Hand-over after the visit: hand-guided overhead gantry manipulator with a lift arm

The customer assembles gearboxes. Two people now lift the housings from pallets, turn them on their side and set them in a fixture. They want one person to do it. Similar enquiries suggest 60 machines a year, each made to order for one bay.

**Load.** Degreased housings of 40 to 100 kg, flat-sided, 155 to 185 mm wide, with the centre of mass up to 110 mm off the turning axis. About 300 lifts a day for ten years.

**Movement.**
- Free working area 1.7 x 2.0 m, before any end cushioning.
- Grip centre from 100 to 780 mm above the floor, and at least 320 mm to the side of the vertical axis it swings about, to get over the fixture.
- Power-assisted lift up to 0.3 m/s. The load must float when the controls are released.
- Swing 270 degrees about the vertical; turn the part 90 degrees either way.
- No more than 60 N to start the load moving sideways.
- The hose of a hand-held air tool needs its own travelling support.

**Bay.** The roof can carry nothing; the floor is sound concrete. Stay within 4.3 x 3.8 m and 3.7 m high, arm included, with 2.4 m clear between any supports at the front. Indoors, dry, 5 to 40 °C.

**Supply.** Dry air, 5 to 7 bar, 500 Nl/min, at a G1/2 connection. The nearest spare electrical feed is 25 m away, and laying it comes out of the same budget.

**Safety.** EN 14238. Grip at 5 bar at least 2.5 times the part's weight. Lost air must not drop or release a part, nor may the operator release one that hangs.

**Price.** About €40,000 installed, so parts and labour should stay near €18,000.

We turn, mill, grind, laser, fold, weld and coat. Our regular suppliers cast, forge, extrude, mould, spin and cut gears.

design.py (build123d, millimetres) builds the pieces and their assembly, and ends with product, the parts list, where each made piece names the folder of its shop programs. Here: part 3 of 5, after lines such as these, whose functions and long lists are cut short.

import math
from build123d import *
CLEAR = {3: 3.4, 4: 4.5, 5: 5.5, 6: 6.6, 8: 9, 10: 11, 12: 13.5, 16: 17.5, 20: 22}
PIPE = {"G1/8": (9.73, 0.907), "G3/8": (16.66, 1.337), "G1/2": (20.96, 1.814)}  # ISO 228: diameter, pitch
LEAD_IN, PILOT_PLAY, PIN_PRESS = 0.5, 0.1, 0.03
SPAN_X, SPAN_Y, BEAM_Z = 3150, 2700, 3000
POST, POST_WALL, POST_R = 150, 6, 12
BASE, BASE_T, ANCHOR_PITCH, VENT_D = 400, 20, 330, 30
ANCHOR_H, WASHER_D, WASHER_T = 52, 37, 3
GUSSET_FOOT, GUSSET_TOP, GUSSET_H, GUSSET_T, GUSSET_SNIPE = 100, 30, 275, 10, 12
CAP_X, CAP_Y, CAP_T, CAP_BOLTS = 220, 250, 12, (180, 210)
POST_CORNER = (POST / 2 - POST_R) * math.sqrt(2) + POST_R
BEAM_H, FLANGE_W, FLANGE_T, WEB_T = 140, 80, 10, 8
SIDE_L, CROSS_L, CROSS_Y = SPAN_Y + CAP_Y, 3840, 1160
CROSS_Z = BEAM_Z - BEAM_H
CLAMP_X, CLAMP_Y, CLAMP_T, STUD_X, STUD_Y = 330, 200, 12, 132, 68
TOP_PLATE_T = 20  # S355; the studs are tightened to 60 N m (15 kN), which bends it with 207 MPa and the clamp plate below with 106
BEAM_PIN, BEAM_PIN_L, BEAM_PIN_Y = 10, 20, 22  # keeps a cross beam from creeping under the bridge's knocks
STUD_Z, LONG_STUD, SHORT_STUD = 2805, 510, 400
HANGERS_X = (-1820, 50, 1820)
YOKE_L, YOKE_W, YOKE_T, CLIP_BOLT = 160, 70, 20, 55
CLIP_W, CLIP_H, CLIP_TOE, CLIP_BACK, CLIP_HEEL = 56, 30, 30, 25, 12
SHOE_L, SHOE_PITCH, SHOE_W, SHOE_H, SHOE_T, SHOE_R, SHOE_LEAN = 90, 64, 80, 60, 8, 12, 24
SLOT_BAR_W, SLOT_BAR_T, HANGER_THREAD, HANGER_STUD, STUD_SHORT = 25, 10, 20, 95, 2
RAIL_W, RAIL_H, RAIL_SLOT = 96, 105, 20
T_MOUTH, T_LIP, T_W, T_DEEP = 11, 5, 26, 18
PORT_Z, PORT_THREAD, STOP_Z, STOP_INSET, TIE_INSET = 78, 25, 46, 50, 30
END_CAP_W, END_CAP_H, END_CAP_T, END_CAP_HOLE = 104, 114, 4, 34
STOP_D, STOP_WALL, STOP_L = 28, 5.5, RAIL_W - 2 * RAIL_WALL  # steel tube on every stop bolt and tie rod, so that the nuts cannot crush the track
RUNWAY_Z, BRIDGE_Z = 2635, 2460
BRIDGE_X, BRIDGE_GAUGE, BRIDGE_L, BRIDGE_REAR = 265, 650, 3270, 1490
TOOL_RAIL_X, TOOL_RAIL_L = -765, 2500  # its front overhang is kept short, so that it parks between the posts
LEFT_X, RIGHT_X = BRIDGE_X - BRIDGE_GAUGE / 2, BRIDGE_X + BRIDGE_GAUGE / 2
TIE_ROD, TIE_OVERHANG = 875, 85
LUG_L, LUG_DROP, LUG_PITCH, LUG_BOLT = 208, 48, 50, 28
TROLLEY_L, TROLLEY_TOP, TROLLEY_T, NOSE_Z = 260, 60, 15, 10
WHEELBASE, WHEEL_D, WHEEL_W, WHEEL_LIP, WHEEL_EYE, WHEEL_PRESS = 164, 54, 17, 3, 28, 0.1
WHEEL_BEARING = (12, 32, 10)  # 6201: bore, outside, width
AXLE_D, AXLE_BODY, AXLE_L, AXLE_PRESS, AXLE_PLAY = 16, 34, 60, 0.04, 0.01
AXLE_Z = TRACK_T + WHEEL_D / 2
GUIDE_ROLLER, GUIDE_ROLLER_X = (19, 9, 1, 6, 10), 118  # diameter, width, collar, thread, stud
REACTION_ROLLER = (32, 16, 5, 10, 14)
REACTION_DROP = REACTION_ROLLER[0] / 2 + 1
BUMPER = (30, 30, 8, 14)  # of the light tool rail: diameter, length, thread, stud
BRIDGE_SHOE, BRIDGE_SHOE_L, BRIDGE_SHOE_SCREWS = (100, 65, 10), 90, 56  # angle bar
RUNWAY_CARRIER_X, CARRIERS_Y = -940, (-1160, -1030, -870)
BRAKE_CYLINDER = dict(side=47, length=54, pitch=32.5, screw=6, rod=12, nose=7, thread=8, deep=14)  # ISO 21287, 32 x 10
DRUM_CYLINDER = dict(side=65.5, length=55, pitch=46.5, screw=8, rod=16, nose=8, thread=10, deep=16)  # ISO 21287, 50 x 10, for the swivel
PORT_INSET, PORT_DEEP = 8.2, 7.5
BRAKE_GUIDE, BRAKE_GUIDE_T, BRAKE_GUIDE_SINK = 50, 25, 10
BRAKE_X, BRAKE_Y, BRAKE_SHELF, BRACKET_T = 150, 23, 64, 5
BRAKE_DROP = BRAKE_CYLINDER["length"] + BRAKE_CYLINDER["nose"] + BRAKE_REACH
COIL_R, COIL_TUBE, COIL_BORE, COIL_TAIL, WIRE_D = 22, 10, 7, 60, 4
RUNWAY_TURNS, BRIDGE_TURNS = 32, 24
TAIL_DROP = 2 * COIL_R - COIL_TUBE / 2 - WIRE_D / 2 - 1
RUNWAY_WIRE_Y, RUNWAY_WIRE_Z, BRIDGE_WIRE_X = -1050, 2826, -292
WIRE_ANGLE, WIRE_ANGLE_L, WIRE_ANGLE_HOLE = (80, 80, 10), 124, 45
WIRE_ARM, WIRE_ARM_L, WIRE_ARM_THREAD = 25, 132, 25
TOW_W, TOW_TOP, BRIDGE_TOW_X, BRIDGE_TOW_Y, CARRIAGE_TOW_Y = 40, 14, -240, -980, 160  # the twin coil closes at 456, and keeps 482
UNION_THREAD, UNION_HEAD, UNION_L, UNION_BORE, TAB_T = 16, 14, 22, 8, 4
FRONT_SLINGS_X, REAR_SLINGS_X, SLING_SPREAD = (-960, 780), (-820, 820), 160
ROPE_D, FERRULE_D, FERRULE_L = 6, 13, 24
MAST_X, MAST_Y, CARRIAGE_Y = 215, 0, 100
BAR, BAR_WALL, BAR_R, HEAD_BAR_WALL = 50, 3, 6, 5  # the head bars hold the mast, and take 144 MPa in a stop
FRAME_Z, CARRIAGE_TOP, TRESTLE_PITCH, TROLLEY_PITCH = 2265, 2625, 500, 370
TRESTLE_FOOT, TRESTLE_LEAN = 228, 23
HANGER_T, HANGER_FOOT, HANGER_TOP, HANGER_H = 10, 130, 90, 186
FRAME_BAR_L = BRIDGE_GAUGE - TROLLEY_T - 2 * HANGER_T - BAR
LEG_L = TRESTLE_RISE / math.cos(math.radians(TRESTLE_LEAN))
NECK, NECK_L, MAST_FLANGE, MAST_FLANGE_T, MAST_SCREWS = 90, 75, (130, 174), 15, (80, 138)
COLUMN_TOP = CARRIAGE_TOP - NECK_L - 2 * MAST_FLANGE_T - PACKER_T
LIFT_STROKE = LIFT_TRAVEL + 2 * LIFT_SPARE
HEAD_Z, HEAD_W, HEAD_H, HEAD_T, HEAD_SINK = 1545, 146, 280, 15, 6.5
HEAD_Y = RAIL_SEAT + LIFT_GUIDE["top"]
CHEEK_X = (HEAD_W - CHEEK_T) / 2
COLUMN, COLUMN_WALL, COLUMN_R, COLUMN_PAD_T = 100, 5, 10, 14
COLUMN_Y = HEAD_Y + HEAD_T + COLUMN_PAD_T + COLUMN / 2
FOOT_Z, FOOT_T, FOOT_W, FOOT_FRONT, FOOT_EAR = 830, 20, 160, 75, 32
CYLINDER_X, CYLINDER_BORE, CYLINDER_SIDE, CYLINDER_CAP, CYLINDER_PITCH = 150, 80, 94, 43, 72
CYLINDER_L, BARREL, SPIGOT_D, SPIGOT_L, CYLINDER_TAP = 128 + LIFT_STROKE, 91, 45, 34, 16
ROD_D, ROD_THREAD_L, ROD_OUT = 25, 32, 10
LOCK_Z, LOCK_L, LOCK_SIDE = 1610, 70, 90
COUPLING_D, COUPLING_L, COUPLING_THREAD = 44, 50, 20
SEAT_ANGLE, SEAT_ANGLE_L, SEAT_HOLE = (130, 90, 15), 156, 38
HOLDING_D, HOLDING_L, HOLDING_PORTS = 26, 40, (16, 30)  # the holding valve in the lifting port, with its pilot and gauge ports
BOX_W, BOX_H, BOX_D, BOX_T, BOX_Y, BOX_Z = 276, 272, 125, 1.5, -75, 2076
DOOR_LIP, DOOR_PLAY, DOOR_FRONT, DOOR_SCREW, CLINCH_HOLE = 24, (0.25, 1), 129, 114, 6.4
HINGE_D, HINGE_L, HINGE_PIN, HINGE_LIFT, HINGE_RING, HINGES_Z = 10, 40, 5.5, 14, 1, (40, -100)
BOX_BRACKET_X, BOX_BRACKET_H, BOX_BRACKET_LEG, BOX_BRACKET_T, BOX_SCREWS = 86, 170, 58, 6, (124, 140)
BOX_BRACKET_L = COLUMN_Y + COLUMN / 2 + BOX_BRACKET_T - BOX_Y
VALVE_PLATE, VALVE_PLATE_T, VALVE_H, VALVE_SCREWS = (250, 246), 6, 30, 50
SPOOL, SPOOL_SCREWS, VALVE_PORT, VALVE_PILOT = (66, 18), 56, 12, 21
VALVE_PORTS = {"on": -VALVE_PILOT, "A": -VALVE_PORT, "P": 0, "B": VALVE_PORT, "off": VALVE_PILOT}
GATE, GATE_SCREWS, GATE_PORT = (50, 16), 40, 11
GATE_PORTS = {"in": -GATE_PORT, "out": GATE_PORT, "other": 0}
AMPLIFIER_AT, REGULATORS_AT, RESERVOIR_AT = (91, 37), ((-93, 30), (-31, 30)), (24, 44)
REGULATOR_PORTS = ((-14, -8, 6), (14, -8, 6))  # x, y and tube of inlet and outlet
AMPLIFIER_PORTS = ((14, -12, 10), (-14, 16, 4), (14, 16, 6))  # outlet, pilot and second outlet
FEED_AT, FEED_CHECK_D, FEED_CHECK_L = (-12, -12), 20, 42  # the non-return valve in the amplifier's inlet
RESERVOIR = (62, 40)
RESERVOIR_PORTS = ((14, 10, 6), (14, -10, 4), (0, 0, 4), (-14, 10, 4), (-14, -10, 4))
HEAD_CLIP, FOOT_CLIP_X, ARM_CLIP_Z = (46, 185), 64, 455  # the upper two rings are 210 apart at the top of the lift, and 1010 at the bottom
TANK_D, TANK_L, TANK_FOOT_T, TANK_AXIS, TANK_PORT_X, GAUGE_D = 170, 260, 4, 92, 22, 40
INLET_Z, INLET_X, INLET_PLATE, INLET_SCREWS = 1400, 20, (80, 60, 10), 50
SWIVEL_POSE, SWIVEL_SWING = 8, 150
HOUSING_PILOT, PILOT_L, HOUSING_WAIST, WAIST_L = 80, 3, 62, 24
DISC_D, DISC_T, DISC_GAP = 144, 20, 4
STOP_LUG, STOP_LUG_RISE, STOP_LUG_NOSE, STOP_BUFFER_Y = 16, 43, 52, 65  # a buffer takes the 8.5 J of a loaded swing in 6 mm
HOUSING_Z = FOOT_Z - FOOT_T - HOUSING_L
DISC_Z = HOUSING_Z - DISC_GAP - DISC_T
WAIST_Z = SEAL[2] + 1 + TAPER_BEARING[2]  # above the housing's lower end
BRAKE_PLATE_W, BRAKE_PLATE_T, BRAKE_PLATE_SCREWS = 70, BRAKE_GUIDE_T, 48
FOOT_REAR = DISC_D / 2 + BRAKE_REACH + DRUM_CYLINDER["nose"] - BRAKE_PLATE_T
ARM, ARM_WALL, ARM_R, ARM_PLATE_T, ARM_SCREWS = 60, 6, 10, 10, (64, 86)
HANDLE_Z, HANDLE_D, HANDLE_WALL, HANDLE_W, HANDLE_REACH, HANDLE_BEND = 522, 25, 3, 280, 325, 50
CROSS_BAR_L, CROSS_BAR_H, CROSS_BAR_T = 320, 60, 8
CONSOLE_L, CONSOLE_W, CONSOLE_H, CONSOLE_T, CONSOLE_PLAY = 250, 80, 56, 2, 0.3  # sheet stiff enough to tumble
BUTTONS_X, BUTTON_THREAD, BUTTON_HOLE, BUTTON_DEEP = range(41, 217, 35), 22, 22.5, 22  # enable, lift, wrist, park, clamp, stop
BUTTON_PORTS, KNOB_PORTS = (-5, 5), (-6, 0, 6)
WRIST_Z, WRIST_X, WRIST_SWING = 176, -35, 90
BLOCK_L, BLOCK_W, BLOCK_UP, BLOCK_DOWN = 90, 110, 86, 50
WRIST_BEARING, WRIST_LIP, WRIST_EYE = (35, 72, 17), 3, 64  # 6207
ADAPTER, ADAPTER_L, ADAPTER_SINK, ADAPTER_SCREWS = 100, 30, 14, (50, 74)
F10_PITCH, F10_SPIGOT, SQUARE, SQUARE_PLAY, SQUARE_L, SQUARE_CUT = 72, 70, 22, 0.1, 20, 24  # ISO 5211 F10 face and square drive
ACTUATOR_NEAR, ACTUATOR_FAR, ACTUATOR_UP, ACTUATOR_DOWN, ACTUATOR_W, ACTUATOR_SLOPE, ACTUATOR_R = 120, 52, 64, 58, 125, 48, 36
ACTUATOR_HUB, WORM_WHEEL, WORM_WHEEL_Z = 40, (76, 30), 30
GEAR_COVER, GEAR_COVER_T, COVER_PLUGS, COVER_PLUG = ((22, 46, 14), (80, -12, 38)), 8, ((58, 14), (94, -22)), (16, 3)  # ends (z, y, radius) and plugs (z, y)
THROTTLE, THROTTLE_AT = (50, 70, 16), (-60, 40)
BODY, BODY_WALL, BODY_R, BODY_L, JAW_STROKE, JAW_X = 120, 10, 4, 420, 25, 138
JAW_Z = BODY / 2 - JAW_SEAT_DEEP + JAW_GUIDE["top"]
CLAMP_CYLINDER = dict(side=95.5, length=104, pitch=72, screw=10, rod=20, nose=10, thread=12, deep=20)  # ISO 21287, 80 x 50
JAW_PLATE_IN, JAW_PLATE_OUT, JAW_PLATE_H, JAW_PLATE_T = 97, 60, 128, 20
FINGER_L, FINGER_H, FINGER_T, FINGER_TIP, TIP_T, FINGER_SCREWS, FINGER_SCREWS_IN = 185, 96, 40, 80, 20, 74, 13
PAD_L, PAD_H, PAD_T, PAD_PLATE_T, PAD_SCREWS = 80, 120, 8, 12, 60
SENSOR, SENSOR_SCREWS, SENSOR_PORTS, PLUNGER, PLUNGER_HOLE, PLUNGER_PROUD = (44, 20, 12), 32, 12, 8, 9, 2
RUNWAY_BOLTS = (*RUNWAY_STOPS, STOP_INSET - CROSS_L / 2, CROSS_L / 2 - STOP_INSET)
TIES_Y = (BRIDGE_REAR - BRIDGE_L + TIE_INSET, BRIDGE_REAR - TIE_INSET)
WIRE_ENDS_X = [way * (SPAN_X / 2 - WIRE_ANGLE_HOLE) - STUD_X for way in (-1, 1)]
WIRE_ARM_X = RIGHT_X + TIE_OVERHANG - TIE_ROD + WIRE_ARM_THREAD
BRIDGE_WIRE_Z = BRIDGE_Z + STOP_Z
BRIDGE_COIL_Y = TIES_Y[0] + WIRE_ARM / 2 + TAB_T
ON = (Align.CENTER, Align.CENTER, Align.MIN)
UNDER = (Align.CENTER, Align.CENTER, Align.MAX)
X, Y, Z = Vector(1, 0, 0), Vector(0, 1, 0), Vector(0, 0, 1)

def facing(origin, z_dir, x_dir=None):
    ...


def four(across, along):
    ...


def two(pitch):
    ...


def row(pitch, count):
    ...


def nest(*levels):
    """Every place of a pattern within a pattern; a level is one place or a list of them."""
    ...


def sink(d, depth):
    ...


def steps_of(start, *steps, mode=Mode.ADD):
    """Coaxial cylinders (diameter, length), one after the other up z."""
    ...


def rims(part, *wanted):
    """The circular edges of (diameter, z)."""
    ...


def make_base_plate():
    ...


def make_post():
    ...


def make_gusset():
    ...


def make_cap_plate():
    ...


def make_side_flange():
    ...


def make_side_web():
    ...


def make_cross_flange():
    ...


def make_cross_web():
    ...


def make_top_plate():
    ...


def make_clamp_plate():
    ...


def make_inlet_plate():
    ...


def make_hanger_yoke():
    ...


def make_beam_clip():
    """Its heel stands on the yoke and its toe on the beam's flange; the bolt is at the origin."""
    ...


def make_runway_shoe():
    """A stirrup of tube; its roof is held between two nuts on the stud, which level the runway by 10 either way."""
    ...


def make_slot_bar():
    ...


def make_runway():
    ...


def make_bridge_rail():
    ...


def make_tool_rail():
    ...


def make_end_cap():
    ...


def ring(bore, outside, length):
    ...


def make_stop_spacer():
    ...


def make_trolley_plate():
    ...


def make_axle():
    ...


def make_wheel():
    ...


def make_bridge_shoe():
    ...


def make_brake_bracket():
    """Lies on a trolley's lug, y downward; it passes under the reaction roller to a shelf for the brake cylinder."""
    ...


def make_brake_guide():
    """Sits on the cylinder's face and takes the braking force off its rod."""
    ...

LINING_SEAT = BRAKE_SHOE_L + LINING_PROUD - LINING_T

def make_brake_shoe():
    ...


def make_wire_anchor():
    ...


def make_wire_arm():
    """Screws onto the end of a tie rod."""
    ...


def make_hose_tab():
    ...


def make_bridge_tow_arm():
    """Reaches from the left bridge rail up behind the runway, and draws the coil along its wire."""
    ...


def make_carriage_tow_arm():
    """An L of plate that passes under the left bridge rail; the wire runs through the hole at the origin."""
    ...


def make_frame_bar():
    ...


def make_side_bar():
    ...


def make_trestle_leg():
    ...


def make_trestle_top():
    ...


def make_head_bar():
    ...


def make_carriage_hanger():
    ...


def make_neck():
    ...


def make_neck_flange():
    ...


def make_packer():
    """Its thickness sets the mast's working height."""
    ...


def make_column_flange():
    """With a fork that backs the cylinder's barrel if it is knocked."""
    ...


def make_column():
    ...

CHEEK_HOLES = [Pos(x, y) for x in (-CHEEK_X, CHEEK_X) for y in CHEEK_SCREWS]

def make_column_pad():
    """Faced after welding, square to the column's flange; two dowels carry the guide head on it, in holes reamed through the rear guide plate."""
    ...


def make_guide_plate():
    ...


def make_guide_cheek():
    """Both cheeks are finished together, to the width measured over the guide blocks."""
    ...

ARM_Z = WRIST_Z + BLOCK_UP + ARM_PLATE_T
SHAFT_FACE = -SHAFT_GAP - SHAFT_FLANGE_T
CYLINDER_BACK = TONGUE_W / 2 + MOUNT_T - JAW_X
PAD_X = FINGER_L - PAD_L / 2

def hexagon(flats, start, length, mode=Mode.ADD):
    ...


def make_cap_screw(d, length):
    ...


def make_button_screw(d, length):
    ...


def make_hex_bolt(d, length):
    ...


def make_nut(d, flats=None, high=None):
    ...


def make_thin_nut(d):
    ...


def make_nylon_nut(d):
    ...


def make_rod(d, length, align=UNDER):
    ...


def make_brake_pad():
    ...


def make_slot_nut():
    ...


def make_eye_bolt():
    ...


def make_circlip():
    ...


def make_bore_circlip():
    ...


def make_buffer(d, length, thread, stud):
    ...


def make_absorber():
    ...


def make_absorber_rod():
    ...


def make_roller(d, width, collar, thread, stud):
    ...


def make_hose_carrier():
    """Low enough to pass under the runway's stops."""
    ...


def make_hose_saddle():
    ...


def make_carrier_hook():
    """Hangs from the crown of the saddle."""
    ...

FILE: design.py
# ---------------------------------------------------------------- bought air parts

LIFT_PORTS = [facing((0, -CYLINDER_SIDE / 2, z), -Y, way) for z, way in ((CYLINDER_CAP / 2, Z), (CYLINDER_L - CYLINDER_CAP / 2, -Z))]


def make_lift_cylinder():
    """Stands on its front face, rod down."""
    with BuildPart() as body:
        with BuildSketch(Plane.XY, Plane.XY.offset(CYLINDER_L - CYLINDER_CAP)):
            RectangleRounded(CYLINDER_SIDE, CYLINDER_SIDE, 9)
        extrude(amount=CYLINDER_CAP)
        with BuildSketch(Plane.XY.offset(CYLINDER_CAP)):
            RectangleRounded(BARREL, BARREL, 11)
            Circle(CYLINDER_BORE / 2, mode=Mode.SUBTRACT)
            with PolarLocations(BARREL / 2, 4):
                Rectangle(6, 5.2, mode=Mode.SUBTRACT)  # sensor slots
        extrude(amount=CYLINDER_L - 2 * CYLINDER_CAP)
        steps_of(-SPIGOT_L, (SPIGOT_D, SPIGOT_L))
        steps_of(CYLINDER_L, (SPIGOT_D, 4))
        steps_of(-SPIGOT_L, (ROD_D + 0.2, SPIGOT_L + CYLINDER_CAP), mode=Mode.SUBTRACT)
        with Locations(nest([facing((0, 0, 0), -Z, X), Pos(0, 0, CYLINDER_L)], four(CYLINDER_PITCH, CYLINDER_PITCH))):
            sink(10, CYLINDER_TAP)
        with Locations(LIFT_PORTS):
            sink(PIPE["G3/8"][0], 10)
            sink(10, 30)
            with Locations(facing((CYLINDER_CAP / 2, 0, -24), X)):
                sink(9, CYLINDER_CAP / 2)  # the air's way into the barrel
            with Locations((0, 28)):
                sink(6, 2)  # cushion screw
    return body.part


def make_lift_rod():
    """Piston and rod, from the rod's shoulder."""
    piston = CYLINDER_L - 2 * CYLINDER_CAP - LIFT_STROKE
    with BuildPart() as rod:
        steps_of(-ROD_THREAD_L, (20, ROD_THREAD_L), (ROD_D, ROD_OUT + LOCK_L + CYLINDER_CAP + LIFT_STROKE + 0.1), (CYLINDER_BORE - 0.2, piston - 0.2))
        with Locations(two(22 + ROD_D)):
            Box(ROD_D, ROD_D, 8, align=ON, mode=Mode.SUBTRACT)  # spanner flats
    return rod.part


LOCK_PORT = facing((-25, -LOCK_SIDE / 2, LOCK_L / 2), -Y, Z)


def make_rod_lock():
    with BuildPart() as lock:
        with BuildSketch():
            RectangleRounded(LOCK_SIDE, LOCK_SIDE, 8)
        extrude(amount=LOCK_L)
        with Locations((0, 0, LOCK_L)):
            CounterBoreHole(ROD_D / 2 + 0.1, SPIGOT_D / 2 + 0.05, SPIGOT_L + 1)
        with Locations(four(CYLINDER_PITCH, CYLINDER_PITCH)):
            Hole(CLEAR[10] / 2)
        with Locations(LOCK_PORT):
            sink(PIPE["G1/8"][0], PORT_DEEP)
    return lock.part


def make_coupling():
    with BuildPart() as coupling:
        steps_of(-COUPLING_THREAD, (20, COUPLING_THREAD))
        hexagon(30, 0, COUPLING_L)
        steps_of(10, (COUPLING_D, COUPLING_L - 20))
        chamfer(rims(coupling, (COUPLING_D, 10), (COUPLING_D, COUPLING_L - 10)), 4)
        with Locations((0, 0, COUPLING_L)):
            sink(20, COUPLING_THREAD + 4)
    return coupling.part


def compact_ports(size):
    return [facing((0, -size["side"] / 2, z), -Y, Z) for z in (PORT_INSET, size["length"] - PORT_INSET)]


def compact_holes(size):
    return nest([facing((0, 0, 0), -Z, X), Pos(0, 0, size["length"])], four(size["pitch"], size["pitch"]))


def make_compact_cylinder(size):
    with BuildPart() as body:
        with BuildSketch():
            RectangleRounded(size["side"], size["side"], size["side"] / 10)
            with PolarLocations(size["side"] / 2, 3, angular_range=270):
                Rectangle(7, 5.2, mode=Mode.SUBTRACT)  # sensor slots
        extrude(amount=size["length"])
        with Locations((0, 0, size["length"])):
            sink(size["rod"] + 0.2, size["length"] - 2 * PORT_INSET)
        with Locations(compact_holes(size)):
            sink(size["screw"], 2 * size["screw"])
        with Locations(compact_ports(size)):
            sink(PIPE["G1/8"][0], PORT_DEEP)
    return body.part


def make_compact_rod(size):
    top = size["length"] + size["nose"]
    with BuildPart() as rod:
        with Locations((0, 0, top)):
            Cylinder(size["rod"] / 2, top - 2 * PORT_INSET, align=UNDER)
            sink(size["thread"], size["deep"])
    return rod.part


ELBOW_REACH, ELBOW_THREAD = 24, 6
ELBOW_H = {"small": 15, "large": 20, "long": 34}
LONG_HEXAGON = 24  # stands 12 out of the clamp body, for a spanner


def make_elbow(pipe, tube, high, body=14, flats_l=5):
    """Push-in elbow; the tube enters from +x."""
    with BuildPart() as elbow:
        steps_of(-ELBOW_THREAD, (PIPE[pipe][0], ELBOW_THREAD), (body - 1, high + body / 2 + 1))
        hexagon(body, 0, flats_l)
        with Locations(facing((ELBOW_REACH, 0, high), X)):
            Cylinder(body / 2 - 1, ELBOW_REACH, align=UNDER)
            sink(tube + 0.2, ELBOW_REACH - 8)
            sink(tube - 2, ELBOW_REACH)
        steps_of(-ELBOW_THREAD, (tube - 1, ELBOW_THREAD + high + tube / 2), mode=Mode.SUBTRACT)
    return elbow.part


CHECK_PILOT = facing((8, 0, ELBOW_H["long"] + 13), X)


def make_pilot_check_valve():
    with BuildPart() as valve:
        add(make_elbow("G1/8", 6, ELBOW_H["long"], 16, LONG_HEXAGON))
        steps_of(ELBOW_H["long"] + 8, (16, 10), (6, 3))  # pilot piston and bleed button
        with Locations(CHECK_PILOT):
            sink(4.2, 8)
    return valve.part


HOLDING_PILOT, HOLDING_GAUGE = (facing((HOLDING_D / 2, 0, z), X) for z in HOLDING_PORTS)


def make_holding_valve():
    with BuildPart() as valve:
        steps_of(-ELBOW_THREAD, (PIPE["G3/8"][0], ELBOW_THREAD), (HOLDING_D, HOLDING_L))
        hexagon(HOLDING_D + 1, 0, 8)
        with Locations(facing((0, 0, HOLDING_L / 2), -X)):
            Cylinder(4, HOLDING_D / 2 + 4, align=ON)  # bleed button
        Hole(4)
        with Locations((0, 0, HOLDING_L)):
            sink(PIPE["G3/8"][0], PORT_DEEP)
        with Locations(HOLDING_PILOT, HOLDING_GAUGE):
            sink(4.2, 8)
    return valve.part


def make_dump_cock():
    with BuildPart() as cock:
        steps_of(-ELBOW_THREAD, (PIPE["G3/8"][0], ELBOW_THREAD))
        hexagon(20, 0, 32)
        steps_of(32, (16, 14))  # silencer
        with Locations(facing((0, 10, 16), Y, X)):
            Cylinder(5, 6, align=ON)
            with Locations((0, 0, 6)):
                Box(30, 8, 8, align=ON)  # wing handle
        steps_of(-ELBOW_THREAD, (8, 16), mode=Mode.SUBTRACT)
    return cock.part


def make_tank_gauge():
    with BuildPart() as gauge:
        steps_of(-ELBOW_THREAD, (PIPE["G1/8"][0], ELBOW_THREAD))
        hexagon(12, 0, 12)
        steps_of(12, (GAUGE_D, 24))
        steps_of(34, (GAUGE_D - 4, 2), mode=Mode.SUBTRACT)
    return gauge.part


def make_bulkhead_union():
    with BuildPart() as union:
        hexagon(19, 0, 6)
        steps_of(-UNION_L, (UNION_THREAD, UNION_L), (17, UNION_HEAD))
        Hole(UNION_BORE / 2)
        with Locations(Pos(0, 0, UNION_HEAD), facing((0, 0, -UNION_L), -Z)):
            sink(COIL_TUBE, UNION_HEAD)
    return union.part


def make_coil(length, turns):
    """Self-retracting hose along z; its straight tails lie on the z axis, and its coils toward -x."""
    pitch = (length - 2 * COIL_TAIL) / turns
    with BuildPart() as coil:
        with BuildLine():
            coils = [Helix(pitch, pitch, COIL_R, center=(-COIL_R, 0, COIL_TAIL + k * pitch)) for k in range(turns)]
            for end, way, joint in ((0, 1, coils[0] @ 0), (length, -1, coils[-1] @ 1)):
                tail = Line((0, 0, end), (0, 0, end + way * 20))
                Spline(tail @ 1, joint, tangents=(Z * way, (coils[0] % 0) * way))
        with BuildSketch():
            Circle(COIL_TUBE / 2)
            Circle(COIL_BORE / 2, mode=Mode.SUBTRACT)
        sweep()
    return coil.part


def make_wrist_actuator():
    """Air motor and worm lie along x, with their first gears under the cover at the near end; the F10 face lies on z = 0."""
    near = Plane((-ACTUATOR_NEAR, 0, 0), x_dir=Z, z_dir=-X)
    with BuildPart() as body:
        with BuildSketch(near) as section:
            with Locations((0, -ACTUATOR_DOWN)):
                Rectangle(ACTUATOR_W, ACTUATOR_DOWN + ACTUATOR_UP, align=Align.MIN)
            fillet(section.vertices().group_by(Axis.X)[-1].sort_by(Axis.Y)[0], ACTUATOR_R)
            chamfer(section.vertices().group_by(Axis.X)[-1].sort_by(Axis.Y)[-1], ACTUATOR_SLOPE)
        extrude(amount=-ACTUATOR_NEAR - ACTUATOR_FAR)
        (*small, r), (*large, big_r) = GEAR_COVER
        span = Vector(*small) - Vector(*large)
        sides = [span.normalized().rotate(Axis.Z, way * math.degrees(math.acos((big_r - r) / span.length))) for way in (-1, 1)]
        with BuildSketch(near):
            for *centre, radius in GEAR_COVER:
                with Locations(Pos(*centre)):
                    Circle(radius)
            Polygon(*[Vector(*small) + side * r for side in sides], *[Vector(*large) + side * big_r for side in reversed(sides)], align=None)
        extrude(amount=GEAR_COVER_T)
        fillet(body.faces().sort_by(Axis.X)[0].edges(), 3)
        with Locations(nest(near.offset(GEAR_COVER_T).location, [Pos(*at) for at in COVER_PLUGS])):
            add(ring(COVER_PLUG[0] / 2, *COVER_PLUG))  # plugs over the two end stops' screws
        Cylinder((F10_SPIGOT - PILOT_PLAY) / 2, 2, align=UNDER)
        steps_of(-2, (ACTUATOR_HUB + 0.1, 2 * WORM_WHEEL_Z + WORM_WHEEL[1]), mode=Mode.SUBTRACT)
        steps_of(WORM_WHEEL_Z, (WORM_WHEEL[0] + 2, WORM_WHEEL[1]), mode=Mode.SUBTRACT)
        with Locations(nest(facing((0, 0, 0), -Z, X), four(F10_PITCH, F10_PITCH))):
            sink(10, 17)
        with Locations(nest(THROTTLE_SEAT, two(VALVE_SCREWS))):
            sink(5, 11)
    return body.part


THROTTLE_SEAT = facing((THROTTLE_AT[0], ACTUATOR_UP, THROTTLE_AT[1]), Y, Z)


def make_actuator_pinion():
    """The actuator's output: the worm wheel on its hub."""
    with BuildPart() as pinion:
        steps_of(-2, (ACTUATOR_HUB, WORM_WHEEL_Z + 2.1), (WORM_WHEEL[0], WORM_WHEEL[1] - 0.2), (ACTUATOR_HUB, WORM_WHEEL_Z - 5))
        with Locations((0, 0, -2)):
            Box(SQUARE, SQUARE, SQUARE_CUT, align=ON, mode=Mode.SUBTRACT)
    return pinion.part


def valve_block(length, wide, high, screws, ports, screw=4):
    """A valve's body, with two screw holes along x and push-in ports (x, y, tube) in its top."""
    with BuildSketch() as plan:
        RectangleRounded(length, wide, 2)
    extrude(plan.sketch, amount=high)
    with Locations(two(screws)):
        Hole(CLEAR[screw] / 2)
    for x, y, tube in ports:
        with Locations((x, y, high)):
            sink(tube + 0.2, 10)


def make_throttle_plate():
    with BuildPart() as plate:
        valve_block(THROTTLE[1], THROTTLE[0], THROTTLE[2], VALVE_SCREWS, [(-10, 0, 8), (10, 0, 8)], screw=5)
    return plate.part


def make_pilot_valve(exhausts, **tubes):
    """Has the ports that are named, each for its size of tube."""
    with BuildPart() as valve:
        valve_block(*SPOOL, VALVE_H, SPOOL_SCREWS, [(VALVE_PORTS[name], 0, tube) for name, tube in tubes.items()])
        for x in (-VALVE_PORT, VALVE_PORT)[:exhausts]:
            with Locations(facing((x, SPOOL[1] / 2, VALVE_H / 2), Y)):
                Cylinder(5, 3, align=ON)  # silencer
    return valve.part


def make_gate(count, tube):
    """A logic element with three ports, or a check valve with two."""
    with BuildPart() as gate:
        valve_block(*GATE, VALVE_H, GATE_SCREWS, [(x, 0, tube) for x in GATE_PORTS.values()][:count])
    return gate.part


def make_pilot_reservoir():
    with BuildPart() as reservoir:
        valve_block(*RESERVOIR, VALVE_H, VALVE_SCREWS, RESERVOIR_PORTS)
    return reservoir.part


def make_regulator():
    with BuildPart() as regulator:
        valve_block(60, 36, VALVE_H, VALVE_SCREWS, REGULATOR_PORTS)
        with Locations(facing((0, 18, VALVE_H / 2), Y)):
            steps_of(0, (28, 22), (12, 6), (26, 18))  # bonnet and knob
        with Locations((0, 6, VALVE_H)):
            steps_of(0, (8, 3), (23, 9))  # gauge
    return regulator.part


AMPLIFIER_INLET = Pos(*FEED_AT, VALVE_H)

def make_amplifier():
    with BuildPart() as amplifier:
        valve_block(62, 50, VALVE_H, VALVE_SCREWS, AMPLIFIER_PORTS)
        with Locations(AMPLIFIER_INLET):
            sink(PIPE["G3/8"][0], PORT_DEEP)
        with Locations(facing((0, 25, VALVE_H / 2), Y)):
            steps_of(0, (28, 14))  # pilot dome
        with Locations(facing((-31, 12, VALVE_H / 2), -X)):
            steps_of(0, (14, 8), (6, 4))  # exhaust throttle
    return amplifier.part


def make_feed_check_valve():
    with BuildPart() as valve:
        steps_of(-ELBOW_THREAD, (PIPE["G3/8"][0], ELBOW_THREAD), (FEED_CHECK_D - 1, FEED_CHECK_L))
        hexagon(FEED_CHECK_D, 0, 12)
        with Locations((0, 0, FEED_CHECK_L)):
            CounterBoreHole(8 / 2, 10.2 / 2, 16)
    return valve.part


def make_manifold(size):
    pitch, tubes = size["pitch"], size["tubes"]
    with BuildPart() as manifold:
        valve_block(pitch * (len(tubes) + 2), size["wide"], VALVE_H, pitch * (len(tubes) + 1),
                    [(at.position.X, 0, tube) for at, tube in zip(row(pitch, len(tubes)), tubes)])
    return manifold.part


PART_PORTS = nest(facing((0, SENSOR[1] / 2, SENSOR[2] / 2), Y, X), two(SENSOR_PORTS))


def make_part_valve():
    """Sits on the back of a finger; its plunger reaches through the middle of the pad."""
    with BuildPart() as valve:
        valve_block(*SENSOR, SENSOR_SCREWS, [])
        Cylinder(PLUNGER / 2, TIP_T + PAD_PLATE_T + PAD_T + PLUNGER_PROUD, align=UNDER)
        with Locations(PART_PORTS):
            sink(4.2, 8)
    return valve.part


def make_button(head, high, ports=BUTTON_PORTS):
    """Air valve for a 22.5 mm panel hole, with its ports underneath."""
    with BuildPart() as button:
        steps_of(-BUTTON_DEEP, (BUTTON_THREAD, BUTTON_DEEP), (30, 10), (20, high - 18), (head, 8))
        fillet(rims(button, (head, high), (30, 10)), 2)
        with Locations([facing((0, y, -BUTTON_DEEP), -Z) for y in ports]):
            sink(4.2, 8)
    return button.part


TANK_PORTS = [facing((way * TANK_PORT_X, TANK_L / 2, TANK_AXIS), Y, X * way) for way in (-1, 1)]
TANK_DRAIN, TANK_GAUGE = (facing((way * TANK_PORT_X, -TANK_L / 2, TANK_AXIS), -Y, X) for way in (-1, 1))


def make_tank():
    """Along y, on two feet that lie on z = 0."""
    with BuildPart() as tank:
        with Locations(facing((0, 0, TANK_AXIS), Y)):
            Cylinder(TANK_D / 2, TANK_L)
        fillet(tank.edges().filter_by(GeomType.CIRCLE), 45)
        with Locations([(0, y) for y in (-BOX_SCREWS[1] / 2, BOX_SCREWS[1] / 2)]):
            Box(BOX_SCREWS[0] + 24, 30, TANK_FOOT_T, align=ON)
            Box(60, 30, 20, align=ON)
        with Locations(facing((0, 0, TANK_AXIS), Y)):
            Cylinder(TANK_D / 2 - 2.5, TANK_L - 80, mode=Mode.SUBTRACT)
            Cylinder(TANK_D / 2 - 25, TANK_L - 20, mode=Mode.SUBTRACT)
        with Locations(nest(Pos(0, 0, TANK_FOOT_T), four(*BOX_SCREWS))):
            sink(CLEAR[6], TANK_FOOT_T)
        with Locations(*TANK_PORTS, TANK_DRAIN):
            sink(PIPE["G3/8"][0], 10)
        with Locations(TANK_GAUGE):
            sink(PIPE["G1/8"][0], 10)
    return tank.part


SERVICE_OUTLET, SERVICE_INLET = facing((-45, -40, 34), -X, Y), facing((55, -40, 34), X, Y)


def make_service_unit():
    """Shut-off valve and filter-regulator on a wall bracket that lies on z = 0, y up."""
    with BuildPart() as unit:
        with Locations((0, -20)):
            Box(INLET_SCREWS + 20, 70, 4, align=ON)
        with Locations((5, -40, 4)):
            Box(100, 50, 60, align=ON)
        with Locations(facing((0, -165, 34), Y)):
            steps_of(0, (12, 15), (46, 85), (40, 50), (32, 45))  # drain, bowl and knob
        with Locations((-10, -40, 64)):
            Cylinder(20, 12, align=ON)  # gauge
        with Locations((35, -40, 64)):
            Box(12, 36, 14, align=ON)  # shut-off handle
        with Locations(nest(Pos(0, 0, 4), two(INLET_SCREWS))):
            sink(CLEAR[6], 4)
        for at, pipe in ((SERVICE_OUTLET, "G3/8"), (SERVICE_INLET, "G1/2")):
            with Locations(at):
                sink(PIPE[pipe][0], 12)
                sink(10, 50)
    return unit.part


# ---------------------------------------------------------------- where things stand

def up(z):
    return Pos(0, 0, z)


FLIP, QUARTER, ABOUT = Rot(180, 0, 0), Rot(0, 0, 90), Rot(0, 0, 180)
CORNERS = four(SPAN_X, SPAN_Y)
SIDE_BEAMS = nest(two(SPAN_X), up(BEAM_Z) * QUARTER)
CROSS_LINES = [Pos(0, -CROSS_Y), Pos(0, CROSS_Y)]
FRONT_AND_REAR = [Pos(0, -CROSS_Y), Pos(0, CROSS_Y) * ABOUT]  # -y is outboard
CROSSINGS = nest(two(SPAN_X), FRONT_AND_REAR)
LONG_STUDS, SHORT_STUDS = (nest(CROSSINGS, Pos(0, y), two(2 * STUD_X)) for y in (-STUD_Y, STUD_Y))
ANCHOR_STUDS = (8, 12)  # the two that also hold a wire anchor
HANGERS = nest(CROSS_LINES, [Pos(x, 0) for x in HANGERS_X])
CLIPS = nest(HANGERS, [Rot(0, 0, -90), QUARTER], Pos(CLIP_BOLT, 0, CROSS_Z))
RUNWAY_TOP, IN_SLOT = RUNWAY_Z + RAIL_H, up(-T_LIP - SLOT_BAR_T)
RUNWAYS = nest(CROSS_LINES, up(RUNWAY_Z))
TOOL_RAIL = Pos(TOOL_RAIL_X, 0, BRIDGE_Z) * QUARTER
BRIDGE_RAILS = [Pos(x, BRIDGE_REAR - BRIDGE_L / 2, BRIDGE_Z) * QUARTER for x in (LEFT_X, RIGHT_X)]
RAIL_ENDS = [at * facing((way * length / 2, 0, PORT_Z), X * way, Y * way)
             for rails, length in ((RUNWAYS, CROSS_L), ([TOOL_RAIL], TOOL_RAIL_L), (BRIDGE_RAILS, BRIDGE_L)) for at in rails for way in (-1, 1)]
RUNWAY_CROSS_BOLTS = [at * facing((x, 0, STOP_Z), way, X) for x in RUNWAY_BOLTS for at, way in zip(RUNWAYS, (Y, -Y))]
TIES = [facing((0, y, BRIDGE_WIRE_Z), X, Z) for y in TIES_Y]
SLING_EYES = [*[Pos(x + k * SLING_SPREAD, -CROSS_Y, RUNWAY_TOP) for x in FRONT_SLINGS_X for k in (-1, 0, 1)],
              *[Pos(x, CROSS_Y, RUNWAY_TOP) for x in REAR_SLINGS_X]]
SLINGS = [(SLING_EYES[a], SLING_EYES[b]) for a, b in ((0, 1), (2, 1), (3, 4), (5, 4), (6, 6), (7, 7))]
FERRULES = [start * facing((0.08 * across, -62, CROSS_Z - RUNWAY_TOP), (across / 800, -0.1, 1))
            for start, end in SLINGS for across in [(end.position - start.position).X]]
INLET = facing((SPAN_X / 2 + INLET_X, (POST - SPAN_Y) / 2, INLET_Z), Y, -X)
SERVICE = INLET * up(INLET_PLATE[2])

RUNWAY_TROLLEYS = nest([Pos(x, 0, RUNWAY_Z) for x in (TOOL_RAIL_X, LEFT_X, RIGHT_X)], FRONT_AND_REAR)
CARRIAGE_TROLLEYS = [Pos(x, MAST_Y + CARRIAGE_Y + way * TROLLEY_PITCH / 2, BRIDGE_Z) * Rot(0, 0, turn)
                     for x, turn in ((LEFT_X, -90), (RIGHT_X, 90)) for way in (-1, 1)]
TROLLEYS, BRAKED = RUNWAY_TROLLEYS + CARRIAGE_TROLLEYS, (5, 7)
BUMPED, DAMPED = {0: -1, 1: 1}, {2: -1, 3: 1, 4: 1, 5: -1, 6: 1, 7: -1, 8: -1, 9: 1}  # trolley, and which of its ends has a bumper or an absorber
BUMPERS, ABSORBERS = ([TROLLEYS[k] * facing((way * TROLLEY_L / 2, 0, STOP_Z), X * way) for k, way in ends.items()] for ends in (BUMPED, DAMPED))
AXLES = nest(TROLLEYS, two(WHEELBASE), facing((0, 0, AXLE_Z), Y, X))
HUBS = nest(TROLLEYS, two(WHEELBASE), [facing((0, way * AXLE_BODY / 2, AXLE_Z), Y * way, X) for way in (-1, 1)])
LUGS = nest(TROLLEYS, facing((0, -TROLLEY_T / 2, -LUG_BOLT), -Y, X))
BRIDGE_SHOES = nest(RUNWAY_TROLLEYS, Pos(0, TROLLEY_T / 2, BRIDGE_Z + RAIL_H - RUNWAY_Z))
SHOE_SEATS = nest(BRIDGE_SHOES, Pos(0, BRIDGE_SHOE_SCREWS) * QUARTER)
BRIDGE_TOW = Pos(LEFT_X, BRIDGE_TOW_Y, BRIDGE_Z + RAIL_H)
CARRIERS = [Pos(RUNWAY_CARRIER_X, -CROSS_Y, RUNWAY_Z), *[Pos(TOOL_RAIL_X, y, BRIDGE_Z) * QUARTER for y in CARRIERS_Y]]
WIRE_EYES = [*[facing((x, RUNWAY_WIRE_Y, RUNWAY_WIRE_Z), way, Y) for x, way in zip(WIRE_ENDS_X, (X, -X))],
             facing((BRIDGE_WIRE_X, BRIDGE_COIL_Y, BRIDGE_WIRE_Z), Y, -X), facing((BRIDGE_WIRE_X, TIES_Y[1] - WIRE_ARM / 2, BRIDGE_WIRE_Z), -Y, X)]
UNIONS = [*[facing((x, RUNWAY_WIRE_Y, RUNWAY_WIRE_Z - TAIL_DROP), way, -Z) for x, way in ((WIRE_ENDS_X[1], -X), (BRIDGE_TOW_X, X))],
          *[facing((BRIDGE_WIRE_X, y, BRIDGE_WIRE_Z - TAIL_DROP), way, -Z) for y, way in ((BRIDGE_COIL_Y, Y), (CARRIAGE_TOW_Y, -Y))]]
UNION_WALLS = (WIRE_ANGLE[2], BRACKET_T, TAB_T, BRACKET_T)

MAST = Pos(MAST_X, MAST_Y)
FRAME = Pos(BRIDGE_X, MAST_Y + CARRIAGE_Y, FRAME_Z + BAR / 2)
TRESTLES = [MAST * Pos(0, CARRIAGE_Y + way * TRESTLE_PITCH / 2) for way in (-1, 1)]
LEG = Pos(-TRESTLE_FOOT, 0, FRAME_Z + BAR) * Rot(90, 0, 0) * Rot(0, 0, 90 - TRESTLE_LEAN) * Pos(LEG_L / 2, 0)
COLUMN_AT = MAST * Pos(0, COLUMN_Y)
GUIDE_PLATES = [MAST * facing((0, way * HEAD_Y, HEAD_Z), Y * way, X * -way) for way in (-1, 1)]
CHEEKS = nest(MAST * up(HEAD_Z), two(2 * CHEEK_X))
FOOT = MAST * up(FOOT_Z)
SEAT = MAST * facing((HEAD_W / 2, 0, LOCK_Z - SEAT_ANGLE[2]), Z, -Y)
LOCK = MAST * Pos(CYLINDER_X, 0, LOCK_Z)
BOX = MAST * facing((0, BOX_Y, BOX_Z), -Y, X)
PANEL = BOX * up(BOX_T + VALVE_PLATE_T)
FEED_CHECK = PANEL * Pos(*AMPLIFIER_AT) * AMPLIFIER_INLET
HINGES = [BOX * facing((-BOX_W / 2, y, DOOR_FRONT - BOX_T - HINGE_D / 2), -X, Z) for y in HINGES_Z]
TANK = MAST * facing((0, BOX_Y + BOX_BRACKET_L, BOX_Z), Y, -X)
HOUSING = MAST * up(HOUSING_Z)
TAPERS = [HOUSING * up(WAIST_Z) * FLIP, HOUSING * up(WAIST_Z + WAIST_L)]
BRAKE_PLATE = MAST * facing((0, FOOT_REAR, DISC_Z + DISC_T / 2), Y, -X)
STOP_LUG_AT = BRAKE_PLATE * Pos(0, STOP_LUG_RISE) * FLIP
RAIL_BRAKES = [TROLLEYS[k] * Pos(BRAKE_X, BRAKE_Y, -BRAKE_DROP) * ABOUT for k in BRAKED]
DRUM_BRAKE = BRAKE_PLATE * facing((0, 0, BRAKE_PLATE_T + DRUM_CYLINDER["length"]), -Z, Y)
BRAKES = [*RAIL_BRAKES, DRUM_BRAKE]
BRAKE_SHOES = [at * up(size["length"] + size["nose"]) for at, size in zip(BRAKES, (BRAKE_CYLINDER, BRAKE_CYLINDER, DRUM_CYLINDER))]
BRAKE_ELBOWS = [at * compact_ports(size)[0] * Rot(0, 0, turn) for at, size, turn in zip(BRAKES, (BRAKE_CYLINDER, BRAKE_CYLINDER, DRUM_CYLINDER), (-90, 90, -90))]
TANK_OUTLET, TANK_INLET = nest(TANK, TANK_PORTS)
HOLDING_VALVE, BREATHER = nest(LOCK * up(LOCK_L), LIFT_PORTS)
LARGE_ELBOWS = [BREATHER, TANK_OUTLET, SERVICE * SERVICE_OUTLET]

TOOL = MAST * Rot(0, 0, SWIVEL_POSE)
TRAY = TOOL * Pos(ARM / 2 + CROSS_BAR_T, 0, HANDLE_Z + CROSS_BAR_H / 2 - CONSOLE_H)
BUTTONS = [TRAY * Pos(x, 0, CONSOLE_H) for x in BUTTONS_X]
ARM_PLATE = TOOL * Pos(WRIST_X + BLOCK_L / 2, 0, ARM_Z)
WRIST = TOOL * facing((WRIST_X, 0, WRIST_Z), X, Y)
WRIST_BEARINGS = [WRIST * up(z) for z in (WRIST_LIP, BLOCK_L - WRIST_LIP - WRIST_BEARING[2])]
ACTUATOR = WRIST * up(BLOCK_L + ADAPTER_L)
CLAMP = WRIST * up(SHAFT_FACE - BODY / 2) * Rot(0, 180, 0)
JAWS = nest([CLAMP, CLAMP * ABOUT], Pos(JAW_X, 0, JAW_Z))
FINGERS = nest(JAWS, facing((-FINGER_T / 2, 0, JAW_PLATE_T), X, Z))
PADS = nest(FINGERS, Pos(PAD_X, 0) * FLIP)
CLAMP_DRIVE = CLAMP * facing((CYLINDER_BACK, 0, 0), X, Z)
ROD_NOSE = CLAMP_DRIVE * up(CLAMP_CYLINDER["length"] + CLAMP_CYLINDER["nose"] + 2 * JAW_STROKE)
CLAMP_PORTS = nest(CLAMP_DRIVE, compact_ports(CLAMP_CYLINDER), Rot(0, 0, -25))
PART_VALVE = FINGERS[1] * Pos(PAD_X, 0, TIP_T)
LOOM_CLIPS = [GUIDE_PLATES[0] * Pos(*HEAD_CLIP, HEAD_T), FOOT * facing((FOOT_CLIP_X, -FOOT_FRONT, -FOOT_T / 2), -Y, X) * Rot(0, 0, -15),
              TOOL * facing((0, -ARM / 2, ARM_CLIP_Z), -Y, X) * Rot(0, 0, 22)]

COUNT = {}


def copies(name, piece, *levels):
    places = nest(*levels)
    COUNT[name] = len(places)
    return [place * piece for place in places]


if __name__ == "__main__":
    assembly = Compound(children=[
        *copies("Anchor", make_rod(20, ANCHOR_H, ON), CORNERS, four(ANCHOR_PITCH, ANCHOR_PITCH)),  # Anchor
        *copies("Anchor washer", ring(21, WASHER_D, WASHER_T), CORNERS, four(ANCHOR_PITCH, ANCHOR_PITCH), up(BASE_T)),  # Anchor washer
        *copies("Anchor nut", make_nut(20), CORNERS, four(ANCHOR_PITCH, ANCHOR_PITCH), up(BASE_T + WASHER_T)),  # Anchor nut
        *copies("Base plate", make_base_plate(), CORNERS),  # Base plate
        *copies("Post", make_post(), CORNERS, up(BASE_T)),  # Post
        *copies("Gusset", make_gusset(), CORNERS, [Rot(0, 0, 45 + 90 * k) for k in range(4)], facing((POST_CORNER, GUSSET_T / 2, BASE_T), -Y, X)),  # Gusset
        *copies("Cap plate", make_cap_plate(), [up(BEAM_Z - 2 * CAP_T), up(BEAM_Z - CAP_T)], CORNERS),  # Cap plate
        *copies("Cap bolt", make_hex_bolt(12, 40), CORNERS, up(BEAM_Z), four(*CAP_BOLTS)),  # Cap bolt
        *copies("Cap nut", make_nut(12), CORNERS, up(BEAM_Z - 2 * CAP_T), four(*CAP_BOLTS), FLIP),  # Cap nut
        *copies("Side flange", make_side_flange(), SIDE_BEAMS, [up(0), up(BEAM_H - FLANGE_T)]),  # Side flange
        *copies("Side web", make_side_web(), SIDE_BEAMS, up(FLANGE_T)),  # Side web
        *copies("Cross flange", make_cross_flange(), CROSS_LINES, [up(CROSS_Z), up(BEAM_Z - FLANGE_T)]),  # Cross flange
        *copies("Cross web", make_cross_web(), CROSS_LINES, up(CROSS_Z + FLANGE_T)),  # Cross web
        *copies("Top plate", make_top_plate(), up(BEAM_Z + BEAM_H), two(SPAN_X), CROSS_LINES),  # Top plate
        *copies("Clamp plate", make_clamp_plate(), up(CROSS_Z - CLAMP_T), two(SPAN_X), CROSS_LINES),  # Clamp plate
        *copies("Beam pin", make_rod(BEAM_PIN, BEAM_PIN_L, ON), two(SPAN_X), CROSS_LINES, Pos(0, BEAM_PIN_Y, CROSS_Z - CLAMP_T)),  # Beam pin
        *copies("Long stud", make_rod(20, LONG_STUD), LONG_STUDS, up(STUD_Z + LONG_STUD)),  # Long stud
        *copies("Short stud", make_rod(20, SHORT_STUD), SHORT_STUDS, up(STUD_Z + SHORT_STUD)),  # Short stud
        *copies("Upper stud nut", make_nut(20), LONG_STUDS + SHORT_STUDS, up(BEAM_Z + BEAM_H + TOP_PLATE_T)),  # Upper stud nut
        *copies("Lower stud nut", make_nut(20), [at * up(CROSS_Z - CLAMP_T - WIRE_ANGLE[2] * (k in ANCHOR_STUDS)) for k, at in enumerate(LONG_STUDS + SHORT_STUDS)], FLIP),  # Lower stud nut
        *copies("Hanger yoke", make_hanger_yoke(), HANGERS, up(CROSS_Z - YOKE_T), QUARTER),  # Hanger yoke
        *copies("Beam clip", make_beam_clip(), CLIPS),  # Beam clip
        *copies("Clip bolt", make_hex_bolt(12, 45), CLIPS, up(CLIP_H)),  # Clip bolt
        *copies("Hanger stud", make_rod(HANGER_THREAD, HANGER_STUD), HANGERS, up(CROSS_Z - STUD_SHORT)),  # Hanger stud
        *copies("Hanger nut", make_nut(HANGER_THREAD), HANGERS, up(RUNWAY_TOP + SHOE_H - SHOE_T), FLIP),  # Hanger nut
        *copies("Hanger lock nut", make_thin_nut(HANGER_THREAD), HANGERS, [up(RUNWAY_TOP + SHOE_H), up(CROSS_Z - YOKE_T) * FLIP]),  # Hanger lock nut
        *copies("Runway shoe", make_runway_shoe(), HANGERS, up(RUNWAY_TOP)),  # Runway shoe
        *copies("Runway screw", make_cap_screw(10, 25), HANGERS, up(RUNWAY_TOP + SHOE_T), two(SHOE_PITCH)),  # Runway screw
        *copies("Slot bar", make_slot_bar(), [*nest(HANGERS, up(RUNWAY_TOP)), *SHOE_SEATS, BRIDGE_TOW * QUARTER], IN_SLOT),  # Slot bar
        *copies("Runway", make_runway(), RUNWAYS),  # Runway
        *copies("Tool rail", make_tool_rail(), TOOL_RAIL),  # Tool rail
        *copies("Bridge rail", make_bridge_rail(), BRIDGE_RAILS),  # Bridge rail
        *copies("End cap", make_end_cap(), RAIL_ENDS),  # End cap
        *copies("End cap screw", make_button_screw(10, 25), RAIL_ENDS, up(END_CAP_T)),  # End cap screw
        *copies("Stop spacer", make_stop_spacer(), [*RUNWAY_CROSS_BOLTS, *nest(TIES, [up(LEFT_X), up(RIGHT_X)])], up(-STOP_L / 2)),  # Stop spacer
        *copies("Stop bolt", make_hex_bolt(16, 120), RUNWAY_CROSS_BOLTS, up(RAIL_W / 2)),  # Stop bolt
        *copies("Stop nut", make_nut(16), RUNWAY_CROSS_BOLTS, up(-RAIL_W / 2), FLIP),  # Stop nut
        *copies("Tie rod", make_rod(16, TIE_ROD), TIES, up(RIGHT_X + TIE_OVERHANG)),  # Tie rod
        *copies("Tie nut", make_nut(16), TIES, [*nest([up(RIGHT_X), up(LEFT_X)], [up(RAIL_W / 2), up(-RAIL_W / 2) * FLIP]), up(WIRE_ARM_X)]),  # Tie nut
        *copies("Sling eye", make_eye_bolt(), SLING_EYES),  # Sling eye
        *copies("Slot nut", make_slot_nut(), SLING_EYES, IN_SLOT),  # Slot nut
        *copies("Rope ferrule", ring(ROPE_D, FERRULE_D, FERRULE_L), FERRULES, up(-FERRULE_L / 2)),  # Rope ferrule
        *copies("Trolley plate", make_trolley_plate(), TROLLEYS, facing((0, TROLLEY_T / 2, 0), -Y, X)),  # Trolley plate
        *copies("Axle", make_axle(), AXLES),  # Axle
        *copies("Wheel", make_wheel(), HUBS, up(-WHEEL_LIP)),  # Wheel
        *copies("Wheel bearing", ring(*WHEEL_BEARING), HUBS),  # Wheel bearing
        *copies("Bore circlip", make_bore_circlip(), HUBS, up(WHEEL_BEARING[2])),  # Bore circlip
        *copies("Circlip", make_circlip(), HUBS, up(WHEEL_BEARING[2])),  # Circlip
        *copies("Guide roller", make_roller(*GUIDE_ROLLER), TROLLEYS, two(2 * GUIDE_ROLLER_X), up(NOSE_Z), FLIP),  # Guide roller
        *copies("Reaction roller", make_roller(*REACTION_ROLLER), LUGS, Pos(0, LUG_BOLT - REACTION_DROP), two(WHEELBASE)),  # Reaction roller
        *copies("Lug bolt", make_hex_bolt(12, 45), [at * up(BRACKET_T * (k in BRAKED)) for k, at in enumerate(LUGS)], two(LUG_PITCH)),  # Lug bolt
        *copies("Lug nut", make_nylon_nut(12), LUGS, two(LUG_PITCH), up(-TROLLEY_T - HANGER_T), FLIP),  # Lug nut
        *copies("Bumper", make_buffer(*BUMPER), BUMPERS),  # Bumper
        *copies("Absorber", make_absorber(), ABSORBERS),  # Absorber
        *copies("Absorber rod", make_absorber_rod(), ABSORBERS),  # Absorber rod
        *copies("Bridge shoe", make_bridge_shoe(), BRIDGE_SHOES),  # Bridge shoe
        *copies("Bridge screw", make_cap_screw(10, 25), SHOE_SEATS, two(SHOE_PITCH), up(BRIDGE_SHOE[2])),  # Bridge screw
        *copies("Hose carrier", make_hose_carrier(), CARRIERS),  # Hose carrier
        *copies("Hose saddle", make_hose_saddle(), CARRIERS),  # Hose saddle
        *copies("Carrier hook", make_carrier_hook(), CARRIERS[0]),  # Carrier hook
        *copies("Brake bracket", make_brake_bracket(), [TROLLEYS[k] for k in BRAKED], facing((0, -TROLLEY_T / 2 - BRACKET_T, 0), Y, X)),  # Brake bracket
        *copies("Brake cylinder", make_compact_cylinder(BRAKE_CYLINDER), RAIL_BRAKES),  # Brake cylinder
        *copies("Brake rod", make_compact_rod(BRAKE_CYLINDER), RAIL_BRAKES),  # Brake rod
        *copies("Brake shoe", make_brake_shoe(), BRAKE_SHOES[:2]),  # Brake shoe
        *copies("Brake pad", make_brake_pad(), BRAKE_SHOES, up(LINING_SEAT)),  # Brake pad
        *copies("Brake guide", make_brake_guide(), RAIL_BRAKES, up(BRAKE_CYLINDER["length"])),  # Brake guide
        *copies("Brake guide screw", make_cap_screw(6, 25), RAIL_BRAKES, compact_holes(BRAKE_CYLINDER)[4:], up(BRAKE_GUIDE_T - BRAKE_GUIDE_SINK)),  # Brake guide screw
        *copies("Brake screw", make_cap_screw(6, 12), RAIL_BRAKES, up(-BRACKET_T), four(BRAKE_CYLINDER["pitch"], BRAKE_CYLINDER["pitch"]), FLIP),  # Brake screw
        *copies("Brake elbow", make_elbow("G1/8", 4, ELBOW_H["small"]), BRAKE_ELBOWS),  # Brake elbow
        *copies("Inlet plate", make_inlet_plate(), INLET),  # Inlet plate
        *copies("Service unit", make_service_unit(), SERVICE),  # Service unit
        *copies("Service screw", make_cap_screw(6, 12), SERVICE, up(4), two(INLET_SCREWS)),  # Service screw
        *copies("Wire anchor", make_wire_anchor(), [facing((x, STUD_Y - CROSS_Y, CROSS_Z - CLAMP_T), -Z, way) for x, way in zip(WIRE_ENDS_X, (-Y, Y))]),  # Wire anchor
        *copies("Wire arm", make_wire_arm(), [Pos(WIRE_ARM_X, y, BRIDGE_WIRE_Z) for y in TIES_Y]),  # Wire arm
        *copies("Wire eye", make_eye_bolt(), WIRE_EYES),  # Wire eye
        *copies("Hose tab", make_hose_tab(), WIRE_EYES[2], up(-TAB_T)),  # Hose tab
        *copies("Bridge tow arm", make_bridge_tow_arm(), BRIDGE_TOW),  # Bridge tow arm
        *copies("Tow screw", make_cap_screw(10, 20), BRIDGE_TOW, QUARTER, two(SHOE_PITCH), up(BRACKET_T)),  # Tow screw
        *copies("Carriage tow arm", make_carriage_tow_arm(), facing((BRIDGE_WIRE_X, CARRIAGE_TOW_Y + BRACKET_T, BRIDGE_WIRE_Z), -Y, X)),  # Carriage tow arm
        *copies("Bulkhead union", make_bulkhead_union(), UNIONS),  # Bulkhead union
        *copies("Union nut", make_nut(UNION_THREAD, 19, 5), [at * up(-wall) for at, wall in zip(UNIONS, UNION_WALLS)], FLIP),  # Union nut
        *copies("Runway coil", make_coil(WIRE_ENDS_X[1] - BRIDGE_TOW_X, RUNWAY_TURNS), UNIONS[0]),  # Runway coil
        *copies("Bridge coil", make_coil(CARRIAGE_TOW_Y - BRIDGE_COIL_Y, BRIDGE_TURNS), UNIONS[2]),  # Bridge coil
        *copies("Frame bar", make_frame_bar(), FRAME, [ABOUT, up(0)], Pos(0, TRESTLE_PITCH / 2)),  # Frame bar
        *copies("Side bar", make_side_bar(), FRAME, [QUARTER, Rot(0, 0, -90)], Pos(0, FRAME_BAR_L / 2)),  # Side bar
        *copies("Trestle leg", make_trestle_leg(), TRESTLES, [LEG, ABOUT * LEG]),  # Trestle leg
        *copies("Trestle top", make_trestle_top(), TRESTLES, facing((0, 0, CARRIAGE_TOP - BAR / 2), -Y, X)),  # Trestle top
        *copies("Head bar", make_head_bar(), MAST * Pos(0, CARRIAGE_Y, CARRIAGE_TOP - BAR / 2), two(NECK + BAR), QUARTER),  # Head bar
        *copies("Carriage hanger", make_carriage_hanger(), CARRIAGE_TROLLEYS, facing((0, TROLLEY_T / 2, FRAME_Z - BRIDGE_Z), Y, -X)),  # Carriage hanger
        *copies("Neck", make_neck(), COLUMN_AT, up(CARRIAGE_TOP - NECK_L)),  # Neck
        *copies("Neck flange", make_neck_flange(), COLUMN_AT, up(CARRIAGE_TOP - NECK_L - MAST_FLANGE_T)),  # Neck flange
        *copies("Packer", make_packer(), COLUMN_AT, up(COLUMN_TOP + MAST_FLANGE_T)),  # Packer
        *copies("Mast screw", make_cap_screw(12, 70), COLUMN_AT, up(COLUMN_TOP), four(*MAST_SCREWS), FLIP),  # Mast screw
        *copies("Column flange", make_column_flange(), COLUMN_AT, up(COLUMN_TOP)),  # Column flange

        *copies("Column", make_column(), COLUMN_AT, up(HEAD_Z)),  # Column
        *copies("Column pad", make_column_pad(), GUIDE_PLATES[1], up(HEAD_T)),  # Column pad
        *copies("Guide plate", make_guide_plate(), GUIDE_PLATES),  # Guide plate
        *copies("Guide cheek", make_guide_cheek(), CHEEKS, facing((0, 0, 0), X, Y)),  # Guide cheek
        *copies("Front cheek screw", make_cap_screw(8, 30), GUIDE_PLATES[0], up(HEAD_T), CHEEK_HOLES),  # Front cheek screw
        *copies("Rear cheek screw", make_cap_screw(8, 45), GUIDE_PLATES[1], up(HEAD_T + COLUMN_PAD_T), CHEEK_HOLES),  # Rear cheek screw
